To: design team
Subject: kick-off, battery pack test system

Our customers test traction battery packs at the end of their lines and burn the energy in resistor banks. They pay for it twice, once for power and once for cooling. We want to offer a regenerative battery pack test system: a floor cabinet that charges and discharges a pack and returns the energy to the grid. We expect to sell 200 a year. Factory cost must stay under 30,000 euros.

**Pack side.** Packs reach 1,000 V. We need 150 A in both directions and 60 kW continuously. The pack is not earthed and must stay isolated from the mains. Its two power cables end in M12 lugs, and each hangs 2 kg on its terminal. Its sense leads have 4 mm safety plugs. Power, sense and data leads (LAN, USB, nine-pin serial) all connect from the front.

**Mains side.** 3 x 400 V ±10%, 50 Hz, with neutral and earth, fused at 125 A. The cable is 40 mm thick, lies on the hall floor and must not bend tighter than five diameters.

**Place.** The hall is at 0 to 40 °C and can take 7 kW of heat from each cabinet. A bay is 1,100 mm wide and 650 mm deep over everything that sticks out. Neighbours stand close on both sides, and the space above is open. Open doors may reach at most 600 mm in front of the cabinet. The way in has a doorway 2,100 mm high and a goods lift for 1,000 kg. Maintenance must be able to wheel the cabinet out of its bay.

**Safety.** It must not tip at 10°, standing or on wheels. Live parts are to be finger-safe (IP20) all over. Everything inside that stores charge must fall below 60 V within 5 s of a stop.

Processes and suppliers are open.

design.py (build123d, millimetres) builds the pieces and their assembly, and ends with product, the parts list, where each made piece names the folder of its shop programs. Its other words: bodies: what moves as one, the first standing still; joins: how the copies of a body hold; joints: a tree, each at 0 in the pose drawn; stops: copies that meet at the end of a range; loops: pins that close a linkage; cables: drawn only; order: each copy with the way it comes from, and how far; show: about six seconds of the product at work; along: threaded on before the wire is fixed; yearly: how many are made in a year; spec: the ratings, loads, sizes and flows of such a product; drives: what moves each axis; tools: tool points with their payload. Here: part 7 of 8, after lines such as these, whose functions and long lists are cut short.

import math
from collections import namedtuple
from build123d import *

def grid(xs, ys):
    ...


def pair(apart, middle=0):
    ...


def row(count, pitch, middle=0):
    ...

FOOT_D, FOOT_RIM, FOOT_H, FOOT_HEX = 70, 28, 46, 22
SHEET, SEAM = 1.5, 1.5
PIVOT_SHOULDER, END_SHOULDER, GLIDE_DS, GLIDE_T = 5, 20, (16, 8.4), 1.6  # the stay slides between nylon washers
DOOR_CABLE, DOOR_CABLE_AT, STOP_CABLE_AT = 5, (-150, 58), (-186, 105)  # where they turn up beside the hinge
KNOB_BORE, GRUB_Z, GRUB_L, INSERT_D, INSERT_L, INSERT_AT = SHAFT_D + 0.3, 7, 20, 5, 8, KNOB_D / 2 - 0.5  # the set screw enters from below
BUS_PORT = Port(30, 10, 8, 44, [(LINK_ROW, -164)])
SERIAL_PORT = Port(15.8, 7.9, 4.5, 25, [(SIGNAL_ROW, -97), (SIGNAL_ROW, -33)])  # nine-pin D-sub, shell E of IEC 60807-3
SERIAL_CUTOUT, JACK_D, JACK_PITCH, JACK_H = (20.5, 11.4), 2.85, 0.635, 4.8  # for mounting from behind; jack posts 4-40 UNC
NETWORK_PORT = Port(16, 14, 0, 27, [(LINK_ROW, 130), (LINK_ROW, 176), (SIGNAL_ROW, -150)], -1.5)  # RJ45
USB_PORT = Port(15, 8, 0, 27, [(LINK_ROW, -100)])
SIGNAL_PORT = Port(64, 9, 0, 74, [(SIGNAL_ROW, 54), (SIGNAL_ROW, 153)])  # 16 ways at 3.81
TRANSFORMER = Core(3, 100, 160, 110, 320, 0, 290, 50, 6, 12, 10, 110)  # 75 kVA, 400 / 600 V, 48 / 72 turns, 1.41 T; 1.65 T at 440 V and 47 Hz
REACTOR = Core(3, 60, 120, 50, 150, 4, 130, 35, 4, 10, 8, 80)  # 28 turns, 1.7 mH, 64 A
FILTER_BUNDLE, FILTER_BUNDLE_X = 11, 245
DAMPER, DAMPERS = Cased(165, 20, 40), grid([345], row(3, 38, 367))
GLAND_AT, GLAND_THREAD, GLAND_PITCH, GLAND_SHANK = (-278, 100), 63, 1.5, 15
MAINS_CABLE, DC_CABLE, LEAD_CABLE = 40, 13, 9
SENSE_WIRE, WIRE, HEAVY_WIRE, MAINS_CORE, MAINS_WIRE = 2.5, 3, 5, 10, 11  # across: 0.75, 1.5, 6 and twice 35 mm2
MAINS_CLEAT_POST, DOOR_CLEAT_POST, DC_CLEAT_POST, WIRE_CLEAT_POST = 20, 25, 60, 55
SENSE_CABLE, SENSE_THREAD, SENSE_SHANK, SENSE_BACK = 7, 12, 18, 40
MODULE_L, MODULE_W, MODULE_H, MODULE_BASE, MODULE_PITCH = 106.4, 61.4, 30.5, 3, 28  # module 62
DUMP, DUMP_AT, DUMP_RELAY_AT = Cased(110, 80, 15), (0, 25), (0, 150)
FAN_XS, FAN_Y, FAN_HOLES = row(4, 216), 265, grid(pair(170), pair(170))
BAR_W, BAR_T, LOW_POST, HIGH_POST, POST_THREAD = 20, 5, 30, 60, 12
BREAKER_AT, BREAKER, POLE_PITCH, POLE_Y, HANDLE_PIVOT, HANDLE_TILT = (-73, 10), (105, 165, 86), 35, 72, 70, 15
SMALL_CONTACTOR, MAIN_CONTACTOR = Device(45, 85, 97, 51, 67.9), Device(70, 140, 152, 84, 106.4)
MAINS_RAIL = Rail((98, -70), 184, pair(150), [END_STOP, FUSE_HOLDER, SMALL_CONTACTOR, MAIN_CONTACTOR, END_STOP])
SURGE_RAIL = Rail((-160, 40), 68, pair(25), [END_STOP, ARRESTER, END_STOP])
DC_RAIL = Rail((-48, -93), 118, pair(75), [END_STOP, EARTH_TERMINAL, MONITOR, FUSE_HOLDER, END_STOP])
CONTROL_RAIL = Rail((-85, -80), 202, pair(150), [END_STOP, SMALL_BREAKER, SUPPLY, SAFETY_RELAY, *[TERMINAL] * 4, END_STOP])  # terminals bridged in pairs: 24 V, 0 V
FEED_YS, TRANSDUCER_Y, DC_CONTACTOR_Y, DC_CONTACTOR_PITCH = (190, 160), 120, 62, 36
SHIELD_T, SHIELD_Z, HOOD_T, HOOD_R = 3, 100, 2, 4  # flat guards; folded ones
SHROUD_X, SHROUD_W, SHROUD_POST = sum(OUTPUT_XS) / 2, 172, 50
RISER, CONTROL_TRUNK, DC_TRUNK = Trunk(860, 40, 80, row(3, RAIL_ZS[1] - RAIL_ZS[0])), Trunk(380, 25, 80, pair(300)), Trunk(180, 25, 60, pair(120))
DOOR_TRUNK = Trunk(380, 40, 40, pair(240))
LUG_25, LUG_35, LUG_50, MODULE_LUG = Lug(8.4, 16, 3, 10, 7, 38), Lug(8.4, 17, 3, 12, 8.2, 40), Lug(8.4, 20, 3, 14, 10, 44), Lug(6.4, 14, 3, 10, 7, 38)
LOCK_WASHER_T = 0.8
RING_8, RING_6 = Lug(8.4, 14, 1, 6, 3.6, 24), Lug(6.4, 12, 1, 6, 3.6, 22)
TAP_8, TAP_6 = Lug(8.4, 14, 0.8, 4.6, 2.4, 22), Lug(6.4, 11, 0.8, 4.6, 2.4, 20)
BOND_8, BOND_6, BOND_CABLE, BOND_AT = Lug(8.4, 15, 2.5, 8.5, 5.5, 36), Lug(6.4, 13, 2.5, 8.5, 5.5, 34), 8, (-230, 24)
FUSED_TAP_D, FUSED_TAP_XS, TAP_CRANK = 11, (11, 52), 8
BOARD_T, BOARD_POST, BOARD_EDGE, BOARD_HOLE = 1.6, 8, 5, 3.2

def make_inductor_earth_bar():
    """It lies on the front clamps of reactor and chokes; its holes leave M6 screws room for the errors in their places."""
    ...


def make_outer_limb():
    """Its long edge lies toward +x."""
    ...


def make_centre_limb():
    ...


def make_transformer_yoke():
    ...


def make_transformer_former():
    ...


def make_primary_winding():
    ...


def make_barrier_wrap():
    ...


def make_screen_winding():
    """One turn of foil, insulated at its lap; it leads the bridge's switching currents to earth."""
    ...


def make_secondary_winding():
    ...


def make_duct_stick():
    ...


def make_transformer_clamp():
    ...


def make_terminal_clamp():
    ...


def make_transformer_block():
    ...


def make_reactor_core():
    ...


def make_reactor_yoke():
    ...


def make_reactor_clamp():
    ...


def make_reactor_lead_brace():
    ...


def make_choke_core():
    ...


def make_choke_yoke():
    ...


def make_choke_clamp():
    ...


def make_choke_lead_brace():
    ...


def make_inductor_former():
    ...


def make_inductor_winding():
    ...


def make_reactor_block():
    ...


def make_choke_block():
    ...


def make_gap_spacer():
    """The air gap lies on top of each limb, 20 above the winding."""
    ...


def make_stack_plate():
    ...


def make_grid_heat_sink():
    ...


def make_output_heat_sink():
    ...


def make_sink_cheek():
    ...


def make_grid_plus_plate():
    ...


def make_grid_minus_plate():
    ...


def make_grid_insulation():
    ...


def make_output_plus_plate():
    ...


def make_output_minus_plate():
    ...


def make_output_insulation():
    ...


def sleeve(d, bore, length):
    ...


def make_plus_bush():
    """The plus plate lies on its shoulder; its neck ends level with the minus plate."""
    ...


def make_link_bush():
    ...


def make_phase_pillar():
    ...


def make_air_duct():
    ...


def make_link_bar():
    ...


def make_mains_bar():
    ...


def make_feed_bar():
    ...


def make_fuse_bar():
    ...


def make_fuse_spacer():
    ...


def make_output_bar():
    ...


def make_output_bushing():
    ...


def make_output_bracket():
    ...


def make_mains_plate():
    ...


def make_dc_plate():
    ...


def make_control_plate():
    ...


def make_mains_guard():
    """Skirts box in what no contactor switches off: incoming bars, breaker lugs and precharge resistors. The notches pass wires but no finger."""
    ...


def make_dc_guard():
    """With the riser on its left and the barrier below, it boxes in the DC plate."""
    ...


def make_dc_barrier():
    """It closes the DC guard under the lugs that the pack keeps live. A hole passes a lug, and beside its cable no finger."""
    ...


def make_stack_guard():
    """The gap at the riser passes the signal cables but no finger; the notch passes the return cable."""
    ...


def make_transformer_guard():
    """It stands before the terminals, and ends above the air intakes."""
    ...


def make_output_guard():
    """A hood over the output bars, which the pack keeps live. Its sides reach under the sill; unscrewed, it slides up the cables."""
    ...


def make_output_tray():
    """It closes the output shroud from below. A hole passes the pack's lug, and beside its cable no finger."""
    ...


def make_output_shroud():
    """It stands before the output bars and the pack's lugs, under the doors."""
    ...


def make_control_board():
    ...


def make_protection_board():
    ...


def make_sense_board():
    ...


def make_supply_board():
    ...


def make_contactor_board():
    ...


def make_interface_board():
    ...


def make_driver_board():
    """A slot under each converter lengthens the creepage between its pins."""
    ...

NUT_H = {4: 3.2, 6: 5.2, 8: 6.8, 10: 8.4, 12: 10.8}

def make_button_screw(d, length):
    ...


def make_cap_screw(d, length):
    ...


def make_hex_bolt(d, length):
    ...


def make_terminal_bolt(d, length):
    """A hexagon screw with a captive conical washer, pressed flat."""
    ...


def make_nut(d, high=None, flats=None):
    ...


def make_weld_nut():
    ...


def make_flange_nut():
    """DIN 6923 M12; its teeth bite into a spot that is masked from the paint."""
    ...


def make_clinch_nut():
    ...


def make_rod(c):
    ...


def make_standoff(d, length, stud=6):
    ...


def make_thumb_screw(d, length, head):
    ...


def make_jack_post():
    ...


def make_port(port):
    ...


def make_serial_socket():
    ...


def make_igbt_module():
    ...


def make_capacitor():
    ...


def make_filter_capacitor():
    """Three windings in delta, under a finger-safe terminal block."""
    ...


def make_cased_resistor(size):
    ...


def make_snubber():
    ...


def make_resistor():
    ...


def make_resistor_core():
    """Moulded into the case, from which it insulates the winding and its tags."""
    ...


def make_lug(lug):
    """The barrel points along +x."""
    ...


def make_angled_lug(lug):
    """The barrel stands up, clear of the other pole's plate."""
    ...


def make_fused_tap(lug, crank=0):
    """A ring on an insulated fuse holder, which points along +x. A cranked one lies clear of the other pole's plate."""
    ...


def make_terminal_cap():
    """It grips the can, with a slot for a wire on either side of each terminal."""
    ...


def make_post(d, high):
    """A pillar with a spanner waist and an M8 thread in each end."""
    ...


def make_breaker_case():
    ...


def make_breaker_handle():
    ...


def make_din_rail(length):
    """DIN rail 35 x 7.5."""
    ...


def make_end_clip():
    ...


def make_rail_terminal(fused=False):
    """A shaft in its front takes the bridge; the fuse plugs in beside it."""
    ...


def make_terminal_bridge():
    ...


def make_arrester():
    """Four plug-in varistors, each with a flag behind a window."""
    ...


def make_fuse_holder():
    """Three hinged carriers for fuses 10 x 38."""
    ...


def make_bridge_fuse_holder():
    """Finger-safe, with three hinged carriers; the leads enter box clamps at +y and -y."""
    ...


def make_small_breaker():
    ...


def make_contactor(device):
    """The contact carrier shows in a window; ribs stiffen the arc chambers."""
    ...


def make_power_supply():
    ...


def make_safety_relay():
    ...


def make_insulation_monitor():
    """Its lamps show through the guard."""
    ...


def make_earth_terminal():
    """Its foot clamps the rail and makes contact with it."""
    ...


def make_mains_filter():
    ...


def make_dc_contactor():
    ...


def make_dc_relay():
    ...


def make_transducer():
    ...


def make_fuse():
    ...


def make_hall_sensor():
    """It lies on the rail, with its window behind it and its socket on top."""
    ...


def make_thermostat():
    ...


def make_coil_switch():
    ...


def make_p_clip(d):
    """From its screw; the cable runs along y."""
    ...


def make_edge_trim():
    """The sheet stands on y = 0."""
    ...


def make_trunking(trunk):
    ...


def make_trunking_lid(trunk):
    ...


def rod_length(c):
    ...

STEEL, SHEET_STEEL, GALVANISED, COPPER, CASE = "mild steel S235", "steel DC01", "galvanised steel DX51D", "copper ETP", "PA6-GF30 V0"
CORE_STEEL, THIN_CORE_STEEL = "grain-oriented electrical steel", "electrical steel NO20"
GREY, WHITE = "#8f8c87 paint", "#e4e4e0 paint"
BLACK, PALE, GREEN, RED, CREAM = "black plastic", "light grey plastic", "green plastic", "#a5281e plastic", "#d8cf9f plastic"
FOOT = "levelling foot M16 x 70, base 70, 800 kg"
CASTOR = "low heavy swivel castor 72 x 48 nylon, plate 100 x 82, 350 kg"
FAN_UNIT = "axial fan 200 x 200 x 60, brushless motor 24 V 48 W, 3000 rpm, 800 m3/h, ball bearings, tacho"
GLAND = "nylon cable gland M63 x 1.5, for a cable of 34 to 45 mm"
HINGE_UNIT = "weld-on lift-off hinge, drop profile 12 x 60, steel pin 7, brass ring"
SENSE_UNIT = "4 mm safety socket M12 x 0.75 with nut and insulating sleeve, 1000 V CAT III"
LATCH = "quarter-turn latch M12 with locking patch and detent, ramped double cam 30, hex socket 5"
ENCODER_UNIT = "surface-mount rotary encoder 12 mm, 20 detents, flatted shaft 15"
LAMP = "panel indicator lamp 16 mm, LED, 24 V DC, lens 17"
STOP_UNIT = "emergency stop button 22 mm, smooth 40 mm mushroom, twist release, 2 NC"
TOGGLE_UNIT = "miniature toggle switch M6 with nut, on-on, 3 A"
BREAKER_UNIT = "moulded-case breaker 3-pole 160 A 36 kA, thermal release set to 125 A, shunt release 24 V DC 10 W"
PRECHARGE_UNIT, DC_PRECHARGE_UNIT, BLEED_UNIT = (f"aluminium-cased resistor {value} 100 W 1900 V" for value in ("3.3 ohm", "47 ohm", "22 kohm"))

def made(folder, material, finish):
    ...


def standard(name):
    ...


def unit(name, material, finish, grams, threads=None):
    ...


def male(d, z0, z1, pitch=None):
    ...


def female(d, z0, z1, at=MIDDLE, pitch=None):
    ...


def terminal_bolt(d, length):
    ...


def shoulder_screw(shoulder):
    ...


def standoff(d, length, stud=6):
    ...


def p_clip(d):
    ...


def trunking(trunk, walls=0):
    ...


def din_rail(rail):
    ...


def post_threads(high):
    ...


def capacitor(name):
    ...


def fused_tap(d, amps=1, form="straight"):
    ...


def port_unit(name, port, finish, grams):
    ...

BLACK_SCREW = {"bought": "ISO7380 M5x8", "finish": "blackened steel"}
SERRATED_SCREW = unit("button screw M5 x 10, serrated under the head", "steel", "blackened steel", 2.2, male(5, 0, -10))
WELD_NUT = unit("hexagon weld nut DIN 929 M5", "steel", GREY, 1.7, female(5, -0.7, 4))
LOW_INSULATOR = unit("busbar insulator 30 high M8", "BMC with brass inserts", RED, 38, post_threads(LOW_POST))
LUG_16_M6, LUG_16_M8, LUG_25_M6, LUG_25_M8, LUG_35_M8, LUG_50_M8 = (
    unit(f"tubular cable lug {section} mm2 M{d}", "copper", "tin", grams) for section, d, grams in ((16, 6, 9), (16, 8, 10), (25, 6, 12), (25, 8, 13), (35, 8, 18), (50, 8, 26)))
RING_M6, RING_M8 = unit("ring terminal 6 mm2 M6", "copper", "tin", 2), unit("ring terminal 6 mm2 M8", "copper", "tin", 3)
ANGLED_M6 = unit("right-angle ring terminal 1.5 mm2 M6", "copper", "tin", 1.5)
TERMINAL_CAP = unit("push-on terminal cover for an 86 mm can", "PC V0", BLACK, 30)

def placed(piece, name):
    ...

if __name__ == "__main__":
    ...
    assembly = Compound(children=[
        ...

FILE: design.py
        *placed(make_thumb_screw(3, 6, 11), "Bus thumb screw"),  # Bus thumb screw
        *placed(make_serial_socket(), "Serial socket"),  # Serial socket
        *placed(make_jack_post(), "Jack post"),  # Jack post
        *placed(make_port(NETWORK_PORT), "Network socket"),  # Network socket
        *placed(make_port(USB_PORT), "USB socket"),  # USB socket
        *placed(make_port(SIGNAL_PORT), "Signal socket"),  # Signal socket
        *placed(make_button_screw(3, 6), "Socket screw"),  # Socket screw
        *placed(make_standoff(3, BOARD_POST), "Interface standoff"),  # Interface standoff
        *placed(make_interface_board(), "Interface board"),  # Interface board
        *placed(make_button_screw(3, 6), "Interface screw"),  # Interface screw
        *placed(make_edge_trim(), "Edge trim"),  # Edge trim
        *placed(make_weld_nut(), "Clip weld nut"),  # Clip weld nut
        *placed(make_standoff(5, DOOR_CLEAT_POST), "Door clip standoff"),  # Door clip standoff
        *placed(make_p_clip(DOOR_CABLE), "Door cable clip"),  # Door cable clip
        *placed(make_button_screw(5, 10), "Door clip screw"),  # Door clip screw
        *placed(make_trunking(DOOR_TRUNK), "Door duct"),  # Door duct
        *placed(make_trunking_lid(DOOR_TRUNK), "Door duct lid"),  # Door duct lid
        *placed(make_button_screw(5, 8), "Door duct screw"),  # Door duct screw
        *placed(make_p_clip(DOOR_CABLE), "Post cable clip"),  # Post cable clip
        *placed(make_button_screw(5, 8), "Post clip screw"),  # Post clip screw
        *placed(make_transformer_yoke(), "Transformer yoke"),  # Transformer yoke
        *placed(make_outer_limb(), "Outer core limb"),  # Outer core limb
        *placed(make_centre_limb(), "Centre core limb"),  # Centre core limb
        *placed(make_transformer_former(), "Transformer former"),  # Transformer former
        *placed(make_primary_winding(), "Primary winding"),  # Primary winding
        *placed(make_barrier_wrap(), "Barrier wrap"),  # Barrier wrap
        *placed(make_screen_winding(), "Screen winding"),  # Screen winding
        *placed(make_duct_stick(), "Duct stick"),  # Duct stick
        *placed(make_secondary_winding(), "Secondary winding"),  # Secondary winding
        *placed(make_transformer_block(), "Transformer block"),  # Transformer block
        *placed(make_transformer_clamp(), "Transformer clamp"),  # Transformer clamp
        *placed(make_terminal_clamp(), "Terminal clamp"),  # Terminal clamp
        *placed(make_hex_bolt(12, 190), "Transformer bolt"),  # Transformer bolt
        *placed(make_nut(12), "Transformer nut"),  # Transformer nut
        *placed(make_rod(TRANSFORMER), "Transformer rod"),  # Transformer rod
        *placed(make_nut(10), "Transformer rod nut"),  # Transformer rod nut
        *placed(make_terminal_bolt(10, 25), "Transformer foot bolt"),  # Transformer foot bolt
        *placed(make_coil_switch(), "Winding thermal switch"),  # Winding thermal switch
        *placed(make_post(30, LOW_POST), "Transformer insulator"),  # Transformer insulator
        *placed(make_hex_bolt(8, 16), "Transformer insulator bolt"),  # Transformer insulator bolt
        *placed(make_lug(LUG_25), "Winding lug"),  # Winding lug
        *placed(make_lug(LUG_35), "Transformer cable lug"),  # Transformer cable lug
        *placed(make_lug(LUG_25), "Reactor lead lug"),  # Reactor lead lug
        *placed(make_lug(RING_8), "Secondary ring terminal"),  # Secondary ring terminal
        *placed(make_terminal_bolt(8, 16), "Transformer terminal bolt"),  # Transformer terminal bolt
        *placed(make_lug(BOND_6), "Transformer earth lug"),  # Transformer earth lug
        *placed(make_angled_lug(TAP_6), "Screen ring terminal"),  # Screen ring terminal
        *placed(make_terminal_bolt(6, 8), "Transformer earth screw"),  # Transformer earth screw
        *placed(make_terminal_bolt(6, 6), "Screen earth screw"),  # Screen earth screw
        *placed(make_standoff(5, WIRE_CLEAT_POST, stud=5), "Wire clip standoff"),  # Wire clip standoff
        *placed(make_p_clip(HEAVY_WIRE), "Filter wire clip"),  # Filter wire clip
        *placed(make_button_screw(5, 8), "Wire clip screw"),  # Wire clip screw
        *placed(make_filter_capacitor(), "Filter capacitor"),  # Filter capacitor
        *placed(make_flange_nut(), "Filter capacitor nut"),  # Filter capacitor nut
        *placed(make_fuse_holder(), "Filter fuse holder"),  # Filter fuse holder
        *placed(make_cased_resistor(DAMPER), "Damping resistor"),  # Damping resistor
        *placed(make_button_screw(5, 8), "Damping resistor screw"),  # Damping resistor screw
        *placed(make_reactor_yoke(), "Reactor yoke"),  # Reactor yoke
        *placed(make_reactor_core(), "Reactor core"),  # Reactor core
        *placed(make_reactor_clamp(), "Reactor clamp"),  # Reactor clamp
        *placed(make_choke_yoke(), "Choke yoke"),  # Choke yoke
        *placed(make_choke_core(), "Choke core"),  # Choke core
        *placed(make_choke_clamp(), "Choke clamp"),  # Choke clamp
        *placed(make_gap_spacer(), "Gap spacer"),  # Gap spacer
        *placed(make_inductor_former(), "Inductor former"),  # Inductor former
        *placed(make_inductor_winding(), "Inductor winding"),  # Inductor winding
        *placed(make_reactor_block(), "Reactor block"),  # Reactor block
        *placed(make_choke_block(), "Choke block"),  # Choke block
        *placed(make_hex_bolt(10, 140), "Inductor bolt"),  # Inductor bolt
        *placed(make_nut(10), "Inductor nut"),  # Inductor nut
        *placed(make_rod(REACTOR), "Inductor rod"),  # Inductor rod
        *placed(make_nut(8), "Inductor rod nut"),  # Inductor rod nut
        *placed(make_terminal_bolt(8, 20), "Inductor foot bolt"),  # Inductor foot bolt
        *placed(make_reactor_lead_brace(), "Reactor lead brace"),  # Reactor lead brace
        *placed(make_choke_lead_brace(), "Choke lead brace"),  # Choke lead brace
        *placed(make_terminal_bolt(6, 16), "Lead brace bolt"),  # Lead brace bolt
        *placed(make_bridge_fuse_holder(), "Bridge fuse holder"),  # Bridge fuse holder
        *placed(make_button_screw(5, 12), "Fuse holder screw"),  # Fuse holder screw
        *placed(make_inductor_earth_bar(), "Inductor earth bar"),  # Inductor earth bar
        *placed(make_lug(BOND_6), "Inductor earth lug"),  # Inductor earth lug
        *placed(make_terminal_bolt(6, 10), "Inductor earth screw"),  # Inductor earth screw
        *placed(make_stack_plate(), "Stack plate"),  # Stack plate
        *placed(make_clinch_nut(), "Stack clinch nut"),  # Stack clinch nut
        *placed(make_button_screw(6, 25), "Stack screw"),  # Stack screw
        *placed(make_grid_heat_sink(), "Grid heat sink"),  # Grid heat sink
        *placed(make_output_heat_sink(), "Output heat sink"),  # Output heat sink
        *placed(make_sink_cheek(), "Heat sink cheek"),  # Heat sink cheek
        *placed(make_button_screw(6, 12), "Heat sink screw"),  # Heat sink screw
        *placed(make_button_screw(6, 10), "Cheek screw"),  # Cheek screw
        *placed(make_igbt_module(), "IGBT module"),  # IGBT module
        *placed(make_cap_screw(6, 12), "Module screw"),  # Module screw
        *placed(make_capacitor(), "Link capacitor"),  # Link capacitor
        *placed(make_nut(12), "Link capacitor nut"),  # Link capacitor nut
        *placed(make_grid_plus_plate(), "Grid plus plate"),  # Grid plus plate
        *placed(make_grid_insulation(), "Grid insulation"),  # Grid insulation
        *placed(make_grid_minus_plate(), "Grid minus plate"),  # Grid minus plate
        *placed(make_output_plus_plate(), "Output plus plate"),  # Output plus plate
        *placed(make_output_insulation(), "Output insulation"),  # Output insulation

        *placed(make_output_minus_plate(), "Output minus plate"),  # Output minus plate
        *placed(make_plus_bush(), "Plus bush"),  # Plus bush
        *placed(make_link_bush(), "Minus bush"),  # Minus bush
        *placed(make_fused_tap(TAP_6, TAP_CRANK), "Bleed fused tap"),  # Bleed fused tap
        *placed(make_fused_tap(TAP_6, TAP_CRANK), "Discharge fused tap"),  # Discharge fused tap
        *placed(make_terminal_bolt(6, 16), "Capacitor terminal bolt"),  # Capacitor terminal bolt
        *placed(make_snubber(), "Snubber capacitor"),  # Snubber capacitor
        *placed(make_angled_lug(TAP_6), "Collector ring terminal"),  # Collector ring terminal
        *placed(make_terminal_bolt(6, 18), "Module terminal bolt"),  # Module terminal bolt
        *placed(make_phase_pillar(), "Phase pillar"),  # Phase pillar
        *placed(make_lug(MODULE_LUG), "Phase lug"),  # Phase lug
        *placed(make_terminal_bolt(6, 30), "Phase bolt"),  # Phase bolt
        *placed(make_standoff(3, BOARD_POST), "Driver standoff"),  # Driver standoff
        *placed(make_driver_board(), "Gate driver board"),  # Gate driver board
        *placed(make_button_screw(3, 6), "Driver screw"),  # Driver screw
        *placed(make_resistor(), "Bleed resistor"),  # Bleed resistor
        *placed(make_resistor_core(), "Bleed resistor core"),  # Bleed resistor core
        *placed(make_cap_screw(4, 10), "Bleed screw"),  # Bleed screw
        *placed(make_cased_resistor(DUMP), "Discharge resistor"),  # Discharge resistor
        *placed(make_dc_relay(), "Discharge relay"),  # Discharge relay
        *placed(make_button_screw(5, 10), "Discharge screw"),  # Discharge screw
        *placed(make_thermostat(), "Heat sink thermostat"),  # Heat sink thermostat
        *placed(make_button_screw(3, 6), "Thermostat screw"),  # Thermostat screw
        *placed(make_air_duct(), "Air duct"),  # Air duct
        *placed(make_button_screw(5, 8), "Duct screw"),  # Duct screw
        *placed(make_link_bar(), "Link bar"),  # Link bar
        *placed(make_fused_tap(TAP_6), "Link fused tap"),  # Link fused tap
        *placed(make_terminal_bolt(6, 12), "Link bolt"),  # Link bolt
        *placed(make_nut(6), "Link nut"),  # Link nut
        *placed(make_lug(LUG_50), "Return lug"),  # Return lug
        *placed(make_terminal_bolt(8, 16), "Return bolt"),  # Return bolt
        *placed(make_nut(8), "Return nut"),  # Return nut
        *placed(make_hall_sensor(), "Leg current sensor"),  # Leg current sensor
        *placed(make_cap_screw(4, 20), "Current sensor screw"),  # Current sensor screw
        *placed(make_p_clip(LEAD_CABLE), "Lead clip"),  # Lead clip
        *placed(make_p_clip(2 * SENSE_WIRE), "Sense wire clip"),  # Sense wire clip
        *placed(make_standoff(5, MAINS_CLEAT_POST), "Mains clip standoff"),  # Mains clip standoff
        *placed(make_p_clip(MAINS_CABLE), "Mains cable clip"),  # Mains cable clip
        *placed(make_standoff(5, DC_CLEAT_POST), "Output clip standoff"),  # Output clip standoff
        *placed(make_p_clip(DC_CABLE), "Output cable clip"),  # Output cable clip
        *placed(make_p_clip(SENSE_CABLE), "Sense cable clip"),  # Sense cable clip
        *placed(make_p_clip(FILTER_BUNDLE), "Filter bundle clip"),  # Filter bundle clip
        *placed(make_p_clip(MAINS_WIRE), "Primary cable clip"),  # Primary cable clip
        *placed(make_button_screw(5, 8), "Clip screw"),  # Clip screw
        *placed(make_button_screw(5, 8), "Primary clip screw"),  # Primary clip screw
        *placed(make_mains_plate(), "Mains plate"),  # Mains plate
        *placed(make_breaker_case(), "Main breaker case"),  # Main breaker case
        *placed(make_breaker_handle(), "Main breaker handle"),  # Main breaker handle
        *placed(make_cap_screw(5, 25), "Breaker screw"),  # Breaker screw
        *placed(make_post(22, LOW_POST), "Earth pillar"),  # Earth pillar
        *placed(make_post(30, LOW_POST), "Mains insulator"),  # Mains insulator
        *placed(make_button_screw(8, 12), "Mains insulator bolt"),  # Mains insulator bolt
        *placed(make_mains_bar(), "Earth bar"),  # Earth bar
        *placed(make_mains_bar(), "Mains bar"),  # Mains bar
        *placed(make_terminal_bolt(8, 16), "Mains bar bolt"),  # Mains bar bolt
        *placed(make_lug(LUG_35), "Mains lug"),  # Mains lug
        *placed(make_lug(RING_8), "Mains ring terminal"),  # Mains ring terminal
        *placed(make_terminal_bolt(8, 16), "Mains lug bolt"),  # Mains lug bolt
        *placed(make_terminal_bolt(8, 20), "Earth bar bolt"),  # Earth bar bolt
        *placed(make_lug(BOND_8), "Earth bar lug"),  # Earth bar lug
        *placed(make_lug(BOND_8), "Frame bond lug"),  # Frame bond lug
        *placed(make_lug(BOND_6), "Earth tab lug"),  # Earth tab lug
        *placed(make_terminal_bolt(6, 10), "Earth tab screw"),  # Earth tab screw
        *placed(sleeve(15, 8.4, LOCK_WASHER_T), "Earth bar washer"),  # Earth bar washer
        *placed(make_nut(8), "Mains lug nut"),  # Mains lug nut
        *placed(make_lug(LUG_35), "Breaker lug"),  # Breaker lug
        *placed(make_lug(RING_8), "Surge ring terminal"),  # Surge ring terminal
        *placed(make_terminal_bolt(8, 16), "Breaker terminal bolt"),  # Breaker terminal bolt
        *placed(make_mains_filter(), "Mains filter"),  # Mains filter
        *placed(make_button_screw(5, 8), "Mains filter screw"),  # Mains filter screw
        *placed(make_din_rail(MAINS_RAIL.length), "DIN rail"),  # DIN rail
        *placed(make_din_rail(SURGE_RAIL.length), "Short DIN rail"),  # Short DIN rail
        *placed(make_button_screw(5, 8), "DIN rail screw"),  # DIN rail screw
        *placed(make_end_clip(), "Rail end clip"),  # Rail end clip
        *placed(make_arrester(), "Surge arrester"),  # Surge arrester
        *placed(make_fuse_holder(), "Precharge fuse holder"),  # Precharge fuse holder
        *placed(make_contactor(SMALL_CONTACTOR), "Precharge contactor"),  # Precharge contactor
        *placed(make_contactor(MAIN_CONTACTOR), "Main contactor"),  # Main contactor
        *placed(make_resistor(), "Precharge resistor"),  # Precharge resistor
        *placed(make_resistor_core(), "Precharge resistor core"),  # Precharge resistor core
        *placed(make_resistor(), "DC precharge resistor"),  # DC precharge resistor
        *placed(make_resistor_core(), "DC precharge resistor core"),  # DC precharge resistor core
        *placed(make_cap_screw(4, 10), "Resistor screw"),  # Resistor screw
        *placed(make_dc_plate(), "DC plate"),  # DC plate
        *placed(make_post(40, HIGH_POST), "DC insulator"),  # DC insulator
        *placed(make_button_screw(8, 12), "DC insulator bolt"),  # DC insulator bolt
        *placed(make_dc_contactor(), "DC contactor"),  # DC contactor
        *placed(make_transducer(), "Current transducer"),  # Current transducer
        *placed(make_dc_relay(), "Precharge relay"),  # Precharge relay
        *placed(make_fuse_holder(), "DC fuse holder"),  # DC fuse holder
        *placed(make_din_rail(DC_RAIL.length), "DC DIN rail"),  # DC DIN rail
        *placed(make_insulation_monitor(), "Insulation monitor"),  # Insulation monitor
        *placed(make_earth_terminal(), "Monitor earth terminal"),  # Monitor earth terminal
        *placed(make_button_screw(5, 8), "DC unit screw"),  # DC unit screw
        *placed(make_feed_bar(), "Feed bar"),  # Feed bar
        *placed(make_fuse_bar(), "Fuse bar"),  # Fuse bar
        *placed(make_fuse_spacer(), "Fuse spacer"),  # Fuse spacer
        *placed(make_fuse(), "DC fuse"),  # DC fuse
        *placed(make_lug(TAP_8), "Tap ring terminal"),  # Tap ring terminal
        *placed(make_fused_tap(TAP_8), "DC fused tap"),  # DC fused tap
        *placed(make_terminal_bolt(8, 20), "Fuse bolt"),  # Fuse bolt
        *placed(make_lug(LUG_25), "Choke lug"),  # Choke lug
        *placed(make_lug(LUG_50), "DC lug"),  # DC lug
        *placed(make_lug(RING_8), "Feed ring terminal"),  # Feed ring terminal
        *placed(make_terminal_bolt(8, 16), "DC terminal bolt"),  # DC terminal bolt
        *placed(make_terminal_bolt(8, 20), "DC lug bolt"),  # DC lug bolt
        *placed(make_nut(8), "DC lug nut"),  # DC lug nut
        *placed(make_capacitor(), "Output capacitor"),  # Output capacitor
        *placed(make_nut(12), "Output capacitor nut"),  # Output capacitor nut
        *placed(make_lug(RING_6), "Output ring terminal"),  # Output ring terminal
        *placed(make_terminal_bolt(6, 10), "Output capacitor bolt"),  # Output capacitor bolt
        *placed(make_terminal_cap(), "Terminal cap"),  # Terminal cap
        *placed(make_output_bar(), "Output bar"),  # Output bar
        *placed(make_output_bushing(), "Output bushing"),  # Output bushing
        *placed(make_button_screw(4, 10), "Bushing screw"),  # Bushing screw
        *placed(make_output_bracket(), "Output bracket"),  # Output bracket
        *placed(make_button_screw(6, 12), "Bracket screw"),  # Bracket screw
        *placed(make_post(30, LOW_POST), "Output insulator"),  # Output insulator
        *placed(make_hex_bolt(8, 12), "Output insulator bolt"),  # Output insulator bolt
        *placed(make_terminal_bolt(8, 20), "Output bar bolt"),  # Output bar bolt
        *placed(make_lug(LUG_50), "Output lug"),  # Output lug
        *placed(make_terminal_bolt(8, 25), "Output lug bolt"),  # Output lug bolt
        *placed(make_nut(8), "Output lug nut"),  # Output lug nut
        *placed(make_control_plate(), "Control plate"),  # Control plate
        *placed(make_button_screw(6, 25), "Plate screw"),  # Plate screw
        *placed(make_button_screw(6, 45), "Lower plate screw"),  # Lower plate screw
        *placed(make_din_rail(CONTROL_RAIL.length), "Control DIN rail"),  # Control DIN rail
        *placed(make_small_breaker(), "Control breaker"),  # Control breaker
        *placed(make_power_supply(), "Control power supply"),  # Control power supply
        *placed(make_safety_relay(), "Safety relay"),  # Safety relay
        *placed(make_rail_terminal(fused=True), "Fuse terminal"),  # Fuse terminal
        *placed(make_rail_terminal(), "Rail terminal"),  # Rail terminal
        *placed(make_terminal_bridge(), "Terminal bridge"),  # Terminal bridge
        *placed(make_trunking(RISER), "Riser duct"),  # Riser duct
        *placed(make_trunking_lid(RISER), "Riser duct lid"),  # Riser duct lid
        *placed(make_trunking(CONTROL_TRUNK), "Control duct"),  # Control duct
        *placed(make_trunking_lid(CONTROL_TRUNK), "Control duct lid"),  # Control duct lid
        *placed(make_trunking(DC_TRUNK), "DC duct"),  # DC duct
        *placed(make_trunking_lid(DC_TRUNK), "DC duct lid"),  # DC duct lid
        *placed(make_button_screw(5, 8), "Wiring duct screw"),  # Wiring duct screw
        *placed(make_lug(RING_6), "Plate earth lug"),  # Plate earth lug
        *placed(make_terminal_bolt(6, 10), "Plate earth screw"),  # Plate earth screw
        *placed(make_clinch_nut(), "Plate earth nut"),  # Plate earth nut
        *placed(make_lug(RING_6), "Plate bond lug"),  # Plate bond lug
        *placed(make_terminal_bolt(6, 8), "Plate bond screw"),  # Plate bond screw
        *placed(make_lug(RING_6), "Rail bond lug"),  # Rail bond lug
        *placed(make_terminal_bolt(6, 8), "Rail bond screw"),  # Rail bond screw
        *placed(make_standoff(3, BOARD_POST), "Board standoff"),  # Board standoff
        *placed(make_control_board(), "Control board"),  # Control board
        *placed(make_protection_board(), "Protection board"),  # Protection board
        *placed(make_supply_board(), "Supply board"),  # Supply board
        *placed(make_contactor_board(), "Contactor board"),  # Contactor board
        *placed(make_sense_board(), "Voltage sense board"),  # Voltage sense board
        *placed(make_button_screw(3, 6), "Board screw"),  # Board screw
        *placed(make_standoff(5, SHIELD_Z), "Guard standoff"),  # Guard standoff
        *placed(make_mains_guard(), "Mains guard"),  # Mains guard
        *placed(make_dc_guard(), "DC guard"),  # DC guard
        *placed(make_dc_barrier(), "DC barrier"),  # DC barrier
        *placed(make_button_screw(5, 8), "DC barrier screw"),  # DC barrier screw
        *placed(make_stack_guard(), "Stack guard"),  # Stack guard
        *placed(make_button_screw(5, 8), "Guard screw"),  # Guard screw
        *placed(make_transformer_guard(), "Transformer guard"),  # Transformer guard
        *placed(make_button_screw(5, 8), "Transformer guard screw"),  # Transformer guard screw
        *placed(make_output_guard(), "Output guard"),  # Output guard
        *placed(make_button_screw(5, 8), "Output guard screw"),  # Output guard screw
        *placed(make_output_tray(), "Output tray"),  # Output tray
        *placed(make_standoff(8, SHROUD_POST, stud=7), "Shroud standoff"),  # Shroud standoff
        *placed(make_output_shroud(), "Output shroud"),  # Output shroud
        *placed(make_button_screw(8, 12), "Shroud screw"),  # Shroud screw
    ])

product = {
    "name": "Regenerative battery pack test system",
    "yearly": 200,
    "pieces": {
        # Frame
        "Front post": made("front_post", STEEL, GREY),
        "Rear post": made("rear_post", STEEL, GREY),
        "Plinth rail": made("plinth_rail", STEEL, GREY),
        "Base bearer": made("base_bearer", STEEL, GREY),
        "Base nut bar": made("base_nut_bar", STEEL, GREY),
        "Side rail": made("side_rail", STEEL, GREY),
        "Top rail": made("top_rail", STEEL, GREY),
        "Sill": made("sill", STEEL, GREY),
        "Centre post": made("centre_post", STEEL, GREY),
        "Upright": made("upright", STEEL, GREY),
        "Shelf seat": made("shelf_seat", STEEL, GREY),
        "Front shelf bearer": made("front_shelf_bearer", STEEL, GREY),
        "Rear shelf bearer": made("rear_shelf_bearer", STEEL, GREY),
        "Shelf nut bar": made("shelf_nut_bar", STEEL, GREY),
        "Shelf bolt": unit("hexagon screw with captive toothed earthing washer M8 x 16, class 8.8", "steel", "zinc steel", 15.4, male(8, 0, -16)),
        "Plate rail": made("plate_rail", STEEL, GREY),
        "Sensor rail": made("sensor_rail", STEEL, GREY),
        "Cable rail": made("cable_rail", STEEL, GREY),
        "Guard rail": made("guard_rail", STEEL, GREY),
        "Stack rail": made("stack_rail", STEEL, GREY),
        "Duct rail": made("duct_rail", STEEL, GREY),
        "Stack guide pin": unit("parallel pin 8 x 60, unhardened, ISO 2338", "steel", GREY, 24),
        "Corner pad": made("corner_pad", STEEL, GREY),
        "Rear corner pad": made("rear_corner_pad", STEEL, GREY),
        "Eye block": made("eye_block", STEEL, GREY),
        "Floor plate": made("floor_plate", STEEL, GREY),
        "Floor clinch nut": standard("CLINCH M6"),
        "Gland box": made("gland_box", STEEL, GREY),
        "Gland plate": made("gland_plate", STEEL, GREY),
        "Air baffle": made("air_baffle", SHEET_STEEL, GREY),
        "Panel strip": made("panel_strip", STEEL, GREY),
        "Plinth tab": made("plinth_tab", STEEL, GREY),
        "Clip pad": made("plinth_tab", STEEL, GREY),
        "Post tab": made("weld_tab", STEEL, GREY),
        "Earth tab": made("weld_tab", STEEL, GREY),
        "Interlock pad": made("interlock_pad", STEEL, GREY),
        "Hinge lower half": unit(HINGE_UNIT, STEEL, GREY, 32),
        # Feet, castors and eyes
        "Foot base": unit(FOOT, "PA6", BLACK, 170),
        "Foot stud": unit(FOOT, "steel", "zinc steel", 225, male(16, FOOT_HEX, FOOT_HEX + 70)),
        "Foot lock nut": standard("ISO4035 M16"),
        "Castor plate": unit(CASTOR, "steel", "blackened steel", 450),
        "Castor fork": unit(CASTOR, "steel", "black paint", 650),
        "Castor wheel": unit(CASTOR, "PA6", BLACK, 220),
        "Castor bolt": terminal_bolt(8, 12),
        "Eye washer": standard("ISO7089 M16"),
        "Eye bolt": unit("forged lifting eye M16 x 27 to DIN 580, 700 kg", "forged steel C15E", "zinc steel", 273, male(16, -27, 0)),
        # Covers and fans
        "Side panel": made("side_panel", SHEET_STEEL, GREY),
        "Side screw": BLACK_SCREW,
        "Rear cover": made("rear_cover", SHEET_STEEL, GREY),
        "Lower rear cover": made("lower_rear_cover", SHEET_STEEL, GREY),
        "Rear cover liner": made("cover_liner", "GPO-3 laminate", RED),
        "Rear cover stiffener": made("cover_stiffener", STEEL, "zinc steel"),
        "Stiffener screw": SERRATED_SCREW,
        "Rear screw": BLACK_SCREW,
        "Roof": made("roof", SHEET_STEEL, GREY),
        "Roof screw": BLACK_SCREW,
        "Cover earth screw": unit("button screw M5 x 8 with captive toothed washer", "steel", "blackened steel", 2.3, male(5, 0, LOCK_WASHER_T - 8)),
        "Plinth cover": made("plinth_cover", SHEET_STEEL, GREY),
        "Plinth screw": BLACK_SCREW,
        "Fan motor frame": unit(FAN_UNIT, "aluminium", "black paint", 800, female(5, 0, -8, FAN_HOLES)),
        "Fan rotor": unit(FAN_UNIT, "PA6-GF30 on a steel magnet ring", BLACK, 500),
        "Fan screw": SERRATED_SCREW,
        "Baffle grommet": unit("rubber membrane grommet for a 28 hole", "rubber", "black rubber", 4),
        "Mains gland": unit(GLAND, "PA6", PALE, 143, male(GLAND_THREAD, 0, -GLAND_SHANK, GLAND_PITCH)),
        "Remote sense socket": unit(SENSE_UNIT, CASE, "grey plastic", 5, male(SENSE_THREAD, 0, -SENSE_SHANK, 0.75)),
        "Sense socket nut": unit(SENSE_UNIT, "brass", "nickel", 1.5, female(SENSE_THREAD, 0, 3, pitch=0.75)),
        # Doors
        "Left door leaf": made("left_door_leaf", SHEET_STEEL, GREY),
        "Right door leaf": made("right_door_leaf", SHEET_STEEL, GREY),
        "Hinge upper half": unit(HINGE_UNIT, STEEL, GREY, 19),
        "Door tab": made("door_tab", STEEL, GREY),
        "Plain slat": made("plain_slat", SHEET_STEEL, WHITE),
        "Black slat": made("plain_slat", SHEET_STEEL, "#060608 paint"),
        "Vent slat": made("vent_slat", SHEET_STEEL, WHITE),
        "Signal slat": made("signal_slat", SHEET_STEEL, WHITE),
        "Link slat": made("link_slat", SHEET_STEEL, WHITE),
        "Switch slat": made("switch_slat", SHEET_STEEL, WHITE),
        "Display slat": made("display_slat", SHEET_STEEL, "#2c2d38 paint"),
        "Slat stud": standard("STUD M4x10"),
        "Slat nut": unit("hexagon nut M4 with captive toothed washer", "steel", "zinc steel", 1, female(4, 0, LOCK_WASHER_T + NUT_H[4])),
        "Filter mat": made("filter_mat", "foam", "black foam"),
        "Filter retainer": made("filter_retainer", GALVANISED, "zinc steel"),
        "Retainer weld nut": WELD_NUT,
        "Retainer thumb screw": unit("thumb screw M5 x 8, head 16", "steel", "zinc steel", 12, male(5, 0, -8)),
        "Door seal": unit("self-adhesive EPDM door seal 12 x 17, 3.8 m", "EPDM rubber", "black rubber", 300),
        "Door stay": made("door_stay", STEEL, "zinc steel"),
        "Stay pivot washer": standard("NYLON M8"),
        "Stay lower washer": standard("NYLON M8"),
        "Stay upper washer": standard("NYLON M8"),
        "Stay friction spring": made("stay_spring", "spring steel", "zinc steel"),
        "Stay pivot screw": shoulder_screw(PIVOT_SHOULDER),
        "Stay end screw": shoulder_screw(END_SHOULDER),
        "Latch housing": unit(LATCH, "zinc", GREY, 16, male(12, 0, -14, 1)),
        "Latch cam": unit(LATCH, "steel", "blackened steel", 14),
        "Door magnet": unit("coded magnet for a safety door switch 26 x 36", "PBT", "red plastic", 25),
        "Magnet screw": standard("ISO7380 M4x16"),
        "Door interlock switch": unit("magnetic safety door switch 26 x 36, 2 NC, 24 V", "PBT", "red plastic", 30),
        "Interlock screw": standard("ISO7380 M4x16"),
        "Door earth stud": standard("STUD M6x12"),
        "Door earth lug": RING_M6,
        "Door earth washer": unit("toothed lock washer M6, DIN 6798", "spring steel", "zinc steel", 0.4),
        "Door earth nut": standard("ISO4032 M6"),
        "Frame earth lug": RING_M6,
        "Frame earth screw": terminal_bolt(6, 10),
        # Controls and ports on the left door
        "Overlay": made("overlay", "acrylic", "#050506 plastic"),
        "Overlay tape": made("overlay_tape", "foam", "black foam"),
        "Panel standoff": standard("STANDOFF M3x8"),
        "Panel board": made("panel_board", "FR4", GREEN),
        "Panel screw": standard("ISO7380 M3x6"),
        "Display": unit("vacuum fluorescent display 256 x 64 dots, 140 x 44, 5 V 3 W", "glass", "#04201e plastic", 85),
        "Keypad": made("keypad", "silicone", "#b9babd plastic"),
        "Encoder body": unit(ENCODER_UNIT, "zinc steel", "zinc steel", 4),
        "Encoder shaft": unit(ENCODER_UNIT, "aluminium", "aluminium", 1.2),
        "Knob": made("knob", "PA12", "#2e2f33 plastic"),
        "Knob insert": standard(f"INSERT M4x{INSERT_L}"),
        "Knob set screw": standard(f"ISO4026 M4x{GRUB_L}"),
        "Lamp bezel": unit(LAMP, "brass, nickel-plated", "nickel", 22, male(16, 0, -24, 1)),
        "Red lamp lens": unit(LAMP, "PC", "#f0503c plastic", 1),
        "Yellow lamp lens": unit(LAMP, "PC", "#f5dc14 plastic", 1),
        "Green lamp lens": unit(LAMP, "PC", "#0f7d5f plastic", 1),
        "Lamp nut": unit(LAMP, "brass, nickel-plated", "nickel", 2.4, female(16, 0, 2.5, pitch=1)),
        "Stop guard": unit("guard ring for a 22 mm emergency stop, 88 x 40", "PA6", "#f5d50a plastic", 30),
        "Emergency stop body": unit(STOP_UNIT, "PA6", "#f5d50a plastic", 14, male(22, -13, -0.5, 1.5)),
        "Emergency stop head": unit(STOP_UNIT, "PA6", "#d0242a plastic", 14),
        "Emergency stop nut": unit(STOP_UNIT, "PA6", PALE, 4, female(22, 0, 6, pitch=1.5)),
        "Emergency stop contacts": unit(STOP_UNIT, "PA6", PALE, 28),
        "Toggle switch body": unit(TOGGLE_UNIT, "brass", "nickel", 3.5, male(6, 0.5, 9, 0.75)),
        "Toggle switch lever": unit(TOGGLE_UNIT, "brass", "chrome", 0.9),
        "Toggle switch nut": unit(TOGGLE_UNIT, "brass", "nickel", 0.5, female(6, 0, 2, pitch=0.75)),
        "Bus socket": port_unit("panel socket 26-way, shielded", BUS_PORT, "nickel", 18),
        "Bus thumb screw": unit("thumb screw M3 x 6, head 11", "steel", "blackened steel", 5, male(3, 0, -6)),
        "Serial socket": unit("D-sub panel socket 9-way with 4-40 inserts", "PBT-GF30 V0", "nickel", 8, female(JACK_D, -SHEET, -SHEET - 5, grid(pair(SERIAL_PORT.pitch), [0]), JACK_PITCH)),
        "Jack post": unit("D-sub jack post 4-40 UNC", "brass", "nickel", 0.9, male(JACK_D, 0, -6, JACK_PITCH)),
        "Network socket": port_unit("RJ45 panel socket", NETWORK_PORT, BLACK, 8),
        "USB socket": port_unit("USB-A panel socket", USB_PORT, BLACK, 6),
        "Signal socket": port_unit("feed-through terminal socket 16-way, pitch 3.81", SIGNAL_PORT, GREEN, 16),
        "Socket screw": standard("ISO7380 M3x6"),
        "Interface standoff": standoff(3, BOARD_POST),
        "Interface board": made("interface_board", "FR4", GREEN),
        "Interface screw": standard("ISO7380 M3x6"),
        "Edge trim": unit("edge trim with steel clip core for 1 to 2 mm sheet, 360 long", "PVC", BLACK, 18),
        "Clip weld nut": WELD_NUT,
        "Door clip standoff": standoff(5, DOOR_CLEAT_POST),
        "Door cable clip": p_clip(DOOR_CABLE),
        "Door clip screw": standard("ISO7380 M5x10"),
        "Door duct": trunking(DOOR_TRUNK, DOOR_TRUNK.h),
        "Door duct lid": trunking(DOOR_TRUNK),
        "Door duct screw": standard("ISO7380 M5x8"),
        "Post cable clip": p_clip(DOOR_CABLE),
        "Post clip screw": standard("ISO7380 M5x8"),
        # Transformer
        "Transformer yoke": made("transformer_yoke", CORE_STEEL, "steel"),
        "Outer core limb": made("outer_limb", CORE_STEEL, "steel"),
        "Centre core limb": made("centre_limb", CORE_STEEL, "steel"),
        "Transformer former": made("transformer_former", "insulation winding", CREAM),
        "Primary winding": made("primary_winding", "copper winding", "copper"),
        "Barrier wrap": made("barrier_wrap", "insulation winding", CREAM),
        "Screen winding": made("screen_winding", "copper winding", "copper"),
        "Duct stick": made("duct_stick", "pultruded GRP", CREAM),
        "Secondary winding": made("secondary_winding", "copper winding", "copper"),
        "Transformer block": made("transformer_block", "GPO-3 laminate", RED),
        "Transformer clamp": made("transformer_clamp", STEEL, "zinc steel"),
        "Terminal clamp": made("terminal_clamp", STEEL, "zinc steel"),
        "Transformer bolt": standard("ISO4017 M12x190"),
        "Transformer nut": standard("ISO4032 M12"),
        "Transformer rod": standard(f"ROD M10x{rod_length(TRANSFORMER):.0f}"),
        "Transformer rod nut": standard("ISO4032 M10"),
        "Transformer foot bolt": terminal_bolt(10, 25),
        "Winding thermal switch": unit("winding thermal switch, 155 C, opens when hot, sleeved", "PPS", CREAM, 3),
        "Transformer insulator": LOW_INSULATOR,
        "Transformer insulator bolt": standard("ISO4017 M8x16"),
        "Winding lug": LUG_25_M8,
        "Transformer cable lug": LUG_35_M8,
        "Reactor lead lug": LUG_25_M8,
        "Secondary ring terminal": RING_M8,
        "Transformer terminal bolt": terminal_bolt(8, 16),
        "Transformer earth lug": LUG_16_M6,
        "Screen ring terminal": ANGLED_M6,
        "Transformer earth screw": terminal_bolt(6, 8),
        "Screen earth screw": terminal_bolt(6, 6),
        "Wire clip standoff": standoff(5, WIRE_CLEAT_POST, stud=5),
        "Filter wire clip": p_clip(HEAVY_WIRE),
        "Wire clip screw": standard("ISO7380 M5x8"),
        "Filter capacitor": unit("three-phase AC filter capacitor 3 x 10 uF 750 V AC with overpressure disconnector and discharge resistors, 86 x 165",
                                 "aluminium filled with film and resin", "aluminium", 1200, male(12, 0, -16)),
        "Filter capacitor nut": unit("serrated flange nut M12, class 8, zinc plated, DIN 6923", "steel", "zinc steel", 22.3, female(12, 0, 12)),
        "Filter fuse holder": unit("rail fuse holder 3-pole with fuses 10 x 38, 10 A gG 690 V", CASE, "white plastic", 190),
        "Damping resistor": unit("aluminium-cased resistor with leads 1.5 ohm 150 W 1000 V, 165 x 20 x 40", "aluminium filled with cement", "aluminium", 260),
        "Damping resistor screw": standard("ISO7380 M5x8"),
        # Reactor and chokes
        "Reactor yoke": made("reactor_yoke", THIN_CORE_STEEL, "steel"),
        "Reactor core": made("reactor_core", THIN_CORE_STEEL, "steel"),
        "Reactor clamp": made("reactor_clamp", STEEL, "zinc steel"),
        "Choke yoke": made("choke_yoke", THIN_CORE_STEEL, "steel"),
        "Choke core": made("choke_core", THIN_CORE_STEEL, "steel"),
        "Choke clamp": made("choke_clamp", STEEL, "zinc steel"),
        "Gap spacer": made("gap_spacer", "G10 laminate", GREEN),
        "Inductor former": made("inductor_former", "insulation winding", CREAM),
        "Inductor winding": made("inductor_winding", "copper winding", "copper"),
        "Reactor block": made("reactor_block", "GPO-3 laminate", RED),
        "Choke block": made("choke_block", "GPO-3 laminate", RED),
        "Inductor bolt": standard("ISO4017 M10x140"),
        "Inductor nut": standard("ISO4032 M10"),
        "Inductor rod": standard(f"ROD M8x{rod_length(REACTOR):.0f}"),
        "Inductor rod nut": standard("ISO4032 M8"),
        "Inductor foot bolt": terminal_bolt(8, 20),
        "Reactor lead brace": made("reactor_lead_brace", "GPO-3 laminate", RED),
        "Choke lead brace": made("choke_lead_brace", "GPO-3 laminate", RED),
        "Lead brace bolt": terminal_bolt(6, 16),
        "Bridge fuse holder": unit("fuse holder 3-pole, screw fixing, with semiconductor fuses 22 x 58, 100 A aR 690 V", CASE, "white plastic", 780),
        "Fuse holder screw": standard("ISO7380 M5x12"),
        "Inductor earth bar": made("inductor_earth_bar", COPPER, "tin"),
        "Inductor earth lug": LUG_16_M6,
        "Inductor earth screw": terminal_bolt(6, 10),
        # Power stacks
        "Stack plate": made("stack_plate", GALVANISED, "zinc steel"),
        "Stack clinch nut": standard("CLINCH M6"),
        "Stack screw": standard("ISO7380 M6x25"),
        "Grid heat sink": made("grid_heat_sink", "aluminium 6063-T6", "aluminium"),
        "Output heat sink": made("output_heat_sink", "aluminium 6063-T6", "aluminium"),
        "Heat sink cheek": made("sink_cheek", GALVANISED, "zinc steel"),
        "Heat sink screw": standard("ISO7380 M6x12"),
        "Cheek screw": standard("ISO7380 M6x10"),
        "IGBT module": unit("half-bridge IGBT module 62 mm with gate tabs, 1700 V 300 A", "PBT-GF30 V0 on a copper base", PALE, 310, female(6, MODULE_H, MODULE_H - 11, grid([0], row(3, MODULE_PITCH)))),
        "Module screw": standard("ISO4762 M6x12"),
        "Link capacitor": capacitor("film capacitor 420 uF 1100 V, 86 x 136"),
        "Link capacitor nut": standard("ISO4032 M12"),
        "Grid plus plate": made("grid_plus_plate", COPPER, "tin"),
        "Grid insulation": made("grid_insulation", "GPO-3 laminate", RED),
        "Grid minus plate": made("grid_minus_plate", COPPER, "tin"),
        "Output plus plate": made("output_plus_plate", COPPER, "tin"),
        "Output insulation": made("output_insulation", "GPO-3 laminate", RED),
        "Output minus plate": made("output_minus_plate", COPPER, "tin"),
        "Plus bush": made("plus_bush", COPPER, "tin"),
        "Minus bush": made("link_bush", COPPER, "tin"),
        "Bleed fused tap": fused_tap(6, 1, "cranked"),
        "Discharge fused tap": fused_tap(6, 4, "cranked"),
        "Capacitor terminal bolt": terminal_bolt(6, 16),
        "Snubber capacitor": unit("snubber capacitor 0.47 uF 1600 V, tabs at 28", "PBT V0", "yellow plastic", 45),
        "Collector ring terminal": ANGLED_M6,
        "Module terminal bolt": terminal_bolt(6, 18),
        "Phase pillar": made("phase_pillar", COPPER, "tin"),
        "Phase lug": LUG_25_M6,
        "Phase bolt": terminal_bolt(6, 30),
        "Driver standoff": standoff(3, BOARD_POST),
        "Gate driver board": made("driver_board", "FR4", GREEN),
        "Driver screw": standard("ISO7380 M3x6"),
        "Bleed resistor": unit(BLEED_UNIT, "aluminium", "gold", 85),
        "Bleed resistor core": unit(BLEED_UNIT, "ceramic in epoxy", BLACK, 30),
        "Bleed screw": standard("ISO4762 M4x10"),
        "Discharge resistor": unit("intrinsically safe flat braking resistor with leads 330 ohm 200 W 1100 V, 4 kJ, 110 x 80 x 15", "aluminium filled with cement", "aluminium", 280),
        "Discharge relay": unit("sealed DC relay 1500 V 10 A, normally closed, coil 24 V DC", CASE, BLACK, 150),
        "Discharge screw": standard("ISO7380 M5x10"),
        "Heat sink thermostat": unit("bimetal disc thermostat with bracket, 90 C, opens when hot", "phenolic and aluminium", BLACK, 6),
        "Thermostat screw": standard("ISO7380 M3x6"),
        "Air duct": made("air_duct", GALVANISED, "zinc steel"),
        "Duct screw": standard("ISO7380 M5x8"),
        "Link bar": made("link_bar", COPPER, "tin"),
        "Link fused tap": fused_tap(6),
        "Link bolt": terminal_bolt(6, 12),
        "Link nut": standard("ISO4032 M6"),
        "Return lug": LUG_50_M8,
        "Return bolt": terminal_bolt(8, 16),
        "Return nut": standard("ISO4032 M8"),
        "Leg current sensor": unit("Hall current sensor 100 A, 4 V, supply 15 V both ways, window 20 x 14", "PBT V0", "blue plastic", 60),
        "Current sensor screw": standard("ISO4762 M4x20"),
        "Lead clip": p_clip(LEAD_CABLE),
        "Sense wire clip": p_clip(round(2 * SENSE_WIRE)),
        "Mains clip standoff": standoff(5, MAINS_CLEAT_POST),
        "Mains cable clip": p_clip(MAINS_CABLE),
        "Output clip standoff": standoff(5, DC_CLEAT_POST),
        "Output cable clip": p_clip(DC_CABLE),
        "Sense cable clip": p_clip(SENSE_CABLE),
        "Filter bundle clip": p_clip(FILTER_BUNDLE),
        "Primary cable clip": p_clip(MAINS_WIRE),
        "Clip screw": standard("ISO7380 M5x8"),
        "Primary clip screw": standard("ISO7380 M5x8"),
        # Mains plate
        "Mains plate": made("mains_plate", GALVANISED, "zinc steel"),
        "Main breaker case": unit(BREAKER_UNIT, "BMC", "dark grey plastic", 1800, female(8, LOW_POST, LOW_POST - 14, grid(row(3, POLE_PITCH), pair(2 * POLE_Y)))),
        "Main breaker handle": unit(BREAKER_UNIT, "PA6-GF30 V0", BLACK, 12),
        "Breaker screw": standard("ISO4762 M5x25"),
        "Earth pillar": unit("brass earthing pillar 30 high M8", "brass", "brass", 58, post_threads(LOW_POST)),
        "Mains insulator": LOW_INSULATOR,
        "Mains insulator bolt": standard("ISO7380 M8x12"),
        "Earth bar": made("mains_bar", COPPER, "tin"),
        "Mains bar": made("mains_bar", COPPER, "tin"),
        "Mains bar bolt": terminal_bolt(8, 16),
        "Mains lug": LUG_35_M8,
        "Mains ring terminal": RING_M8,
        "Mains lug bolt": terminal_bolt(8, 16),
        "Earth bar bolt": terminal_bolt(8, 20),
        "Earth bar lug": LUG_16_M8,
        "Frame bond lug": LUG_16_M8,
        "Earth tab lug": LUG_16_M6,
        "Earth tab screw": terminal_bolt(6, 10),
        "Earth bar washer": unit("toothed lock washer M8, DIN 6798", "spring steel", "zinc steel", 0.8),
        "Mains lug nut": standard("ISO4032 M8"),
        "Breaker lug": LUG_35_M8,
        "Surge ring terminal": RING_M8,
        "Breaker terminal bolt": terminal_bolt(8, 16),
        "Mains filter": unit("EMC mains filter 3-phase 480 V 130 A", "aluminium", "aluminium", 3100),
        "Mains filter screw": standard("ISO7380 M5x8"),
        "DIN rail": din_rail(MAINS_RAIL),
        "Short DIN rail": din_rail(SURGE_RAIL),
        "DIN rail screw": standard("ISO7380 M5x8"),
        "Rail end clip": unit("end clip for a 35 mm rail", CASE, PALE, 8),
        "Surge arrester": unit("slim surge protector type 2 4-pole 40 kA, 49 wide", CASE, PALE, 284),
        "Precharge fuse holder": unit("rail fuse holder 3-pole with fuses 10 x 38, 10 A gG 500 V", CASE, "white plastic", 190),
        "Precharge contactor": unit("contactor 3-pole 25 A, mirror contact and NO auxiliary, coil 24 V DC", CASE, "grey plastic", 450),
        "Main contactor": unit("contactor 3-pole 95 A AC-3, 125 A AC-1, mirror contact and NO auxiliary, coil 24 V DC", CASE, "grey plastic", 1013),
        "Precharge resistor": unit(PRECHARGE_UNIT, "aluminium", "gold", 85),
        "Precharge resistor core": unit(PRECHARGE_UNIT, "ceramic in epoxy", BLACK, 30),
        "DC precharge resistor": unit(DC_PRECHARGE_UNIT, "aluminium", "gold", 85),
        "DC precharge resistor core": unit(DC_PRECHARGE_UNIT, "ceramic in epoxy", BLACK, 30),
        "Resistor screw": standard("ISO4762 M4x10"),
        # DC plate and output
        "DC plate": made("dc_plate", GALVANISED, "zinc steel"),
        "DC insulator": unit("busbar insulator 60 high M8", "BMC with brass inserts", RED, 115, post_threads(HIGH_POST)),
        "DC insulator bolt": standard("ISO7380 M8x12"),
        "DC contactor": unit("sealed DC contactor 1000 V 250 A, mirror contact, coil 24 V DC", CASE, BLACK, 430, female(8, HIGH_POST, HIGH_POST - POST_THREAD, grid([0], pair(DC_CONTACTOR_PITCH)))),
        "Current transducer": unit("fluxgate current transducer 200 A, window 21 x 7", "PC V0", "blue plastic", 300),
        "Precharge relay": unit("sealed DC relay 1000 V 20 A, coil 24 V DC", CASE, BLACK, 150),
        "DC fuse holder": unit("rail fuse holder 3-pole with fuses 10 x 38, gPV 1000 V DC, 4 A and 2 x 1 A", CASE, "white plastic", 190),
        "DC DIN rail": din_rail(DC_RAIL),
        "Insulation monitor": unit("insulation monitor for unearthed AC and DC systems to 1100 V, alarm at 100 kohm, supply 24 V DC", CASE, PALE, 260),
        "Monitor earth terminal": unit("rail earth terminal 4 mm2", CASE, GREEN, 20),
        "DC unit screw": standard("ISO7380 M5x8"),
        "Feed bar": made("feed_bar", COPPER, "tin"),
        "Fuse bar": made("fuse_bar", COPPER, "tin"),
        "Fuse spacer": made("fuse_spacer", COPPER, "tin"),
        "DC fuse": unit("semiconductor fuse 200 A 1000 V DC 50 kA, blades at 110", "ceramic with copper blades", "white plastic", 380),
        "Tap ring terminal": unit("ring terminal 2.5 mm2 M8", "copper", "tin", 1.5),
        "DC fused tap": fused_tap(8),
        "Fuse bolt": terminal_bolt(8, 20),
        "Choke lug": LUG_25_M8,
        "DC lug": LUG_50_M8,
        "Feed ring terminal": RING_M8,
        "DC terminal bolt": terminal_bolt(8, 16),
        "DC lug bolt": terminal_bolt(8, 20),
        "DC lug nut": standard("ISO4032 M8"),
        "Output capacitor": capacitor("film capacitor 420 uF 1100 V, 86 x 136"),
        "Output capacitor nut": standard("ISO4032 M12"),
        "Output ring terminal": RING_M6,
        "Output capacitor bolt": terminal_bolt(6, 10),
        "Terminal cap": TERMINAL_CAP,
        "Output bar": made("output_bar", COPPER, "nickel"),
        "Output bushing": made("output_bushing", "G10 laminate", "#35704a plastic"),
        "Bushing screw": standard("ISO7380 M4x10"),
        "Output bracket": made("output_bracket", GALVANISED, "zinc steel"),
        "Bracket screw": standard("ISO7380 M6x12"),
        "Output insulator": LOW_INSULATOR,
        "Output insulator bolt": standard("ISO4017 M8x12"),
        "Output bar bolt": terminal_bolt(8, 20),
        "Output lug": LUG_50_M8,
        "Output lug bolt": terminal_bolt(8, 25),
        "Output lug nut": standard("ISO4032 M8"),
        # Control plate and guards
        "Control plate": made("control_plate", GALVANISED, "zinc steel"),
        "Plate screw": standard("ISO7380 M6x25"),

        "Lower plate screw": standard("ISO7380 M6x45"),
        "Control DIN rail": din_rail(CONTROL_RAIL),
        "Control breaker": unit("circuit breaker 3-pole C6 400 V", CASE, PALE, 330),
        "Control power supply": unit("three-phase rail power supply 24 V 20 A 480 W", CASE, PALE, 1039),
        "Safety relay": unit("safety relay 24 V for three two-channel sensors, two contacts, monitored reset and feedback", CASE, "yellow plastic", 193),
        "Fuse terminal": unit("rail terminal 2.5 mm2 with fuse plug 5 x 20, 4 A", CASE, PALE, 14),
        "Rail terminal": unit("rail terminal 2.5 mm2 24 A", CASE, PALE, 8),
        "Terminal bridge": unit("insulated plug-in bridge 2-pole, pitch 5.2, 24 A", "copper", "red plastic", 1.2),
        "Riser duct": trunking(RISER, RISER.h),
        "Riser duct lid": trunking(RISER),
        "Control duct": trunking(CONTROL_TRUNK, CONTROL_TRUNK.h),
        "Control duct lid": trunking(CONTROL_TRUNK),
        "DC duct": trunking(DC_TRUNK, DC_TRUNK.h),
        "DC duct lid": trunking(DC_TRUNK),
        "Wiring duct screw": standard("ISO7380 M5x8"),
        "Plate earth lug": RING_M6,
        "Plate earth screw": terminal_bolt(6, 10),
        "Plate earth nut": standard("CLINCH M6"),
        "Plate bond lug": RING_M6,
        "Plate bond screw": terminal_bolt(6, 8),
        "Rail bond lug": RING_M6,
        "Rail bond screw": terminal_bolt(6, 8),
        "Board standoff": standoff(3, BOARD_POST),
        "Control board": made("control_board", "FR4", GREEN),
        "Protection board": made("protection_board", "FR4", GREEN),
        "Supply board": made("supply_board", "FR4", GREEN),
        "Contactor board": made("contactor_board", "FR4", GREEN),
        "Voltage sense board": made("sense_board", "FR4", GREEN),
        "Board screw": standard("ISO7380 M3x6"),
        "Guard standoff": standoff(5, SHIELD_Z),
        "Mains guard": made("mains_guard", "PC V0", "clear"),
        "DC guard": made("dc_guard", "PC V0", "clear"),
        "DC barrier": made("dc_barrier", "PC V0", "clear"),
        "DC barrier screw": standard("ISO7380 M5x8"),
        "Stack guard": made("stack_guard", "PC V0", "clear"),
        "Guard screw": standard("ISO7380 M5x8"),
        "Transformer guard": made("transformer_guard", "PC V0", "clear"),
        "Transformer guard screw": standard("ISO7380 M5x8"),
        "Output guard": made("output_guard", "PC V0", "clear"),
        "Output guard screw": standard("ISO7380 M5x8"),
        "Output tray": made("output_tray", "PC V0", "clear"),
        "Shroud standoff": standoff(8, SHROUD_POST, stud=7),
        "Output shroud": made("output_shroud", "PC V0", "clear"),
        "Shroud screw": standard("ISO7380 M8x12"),
    },
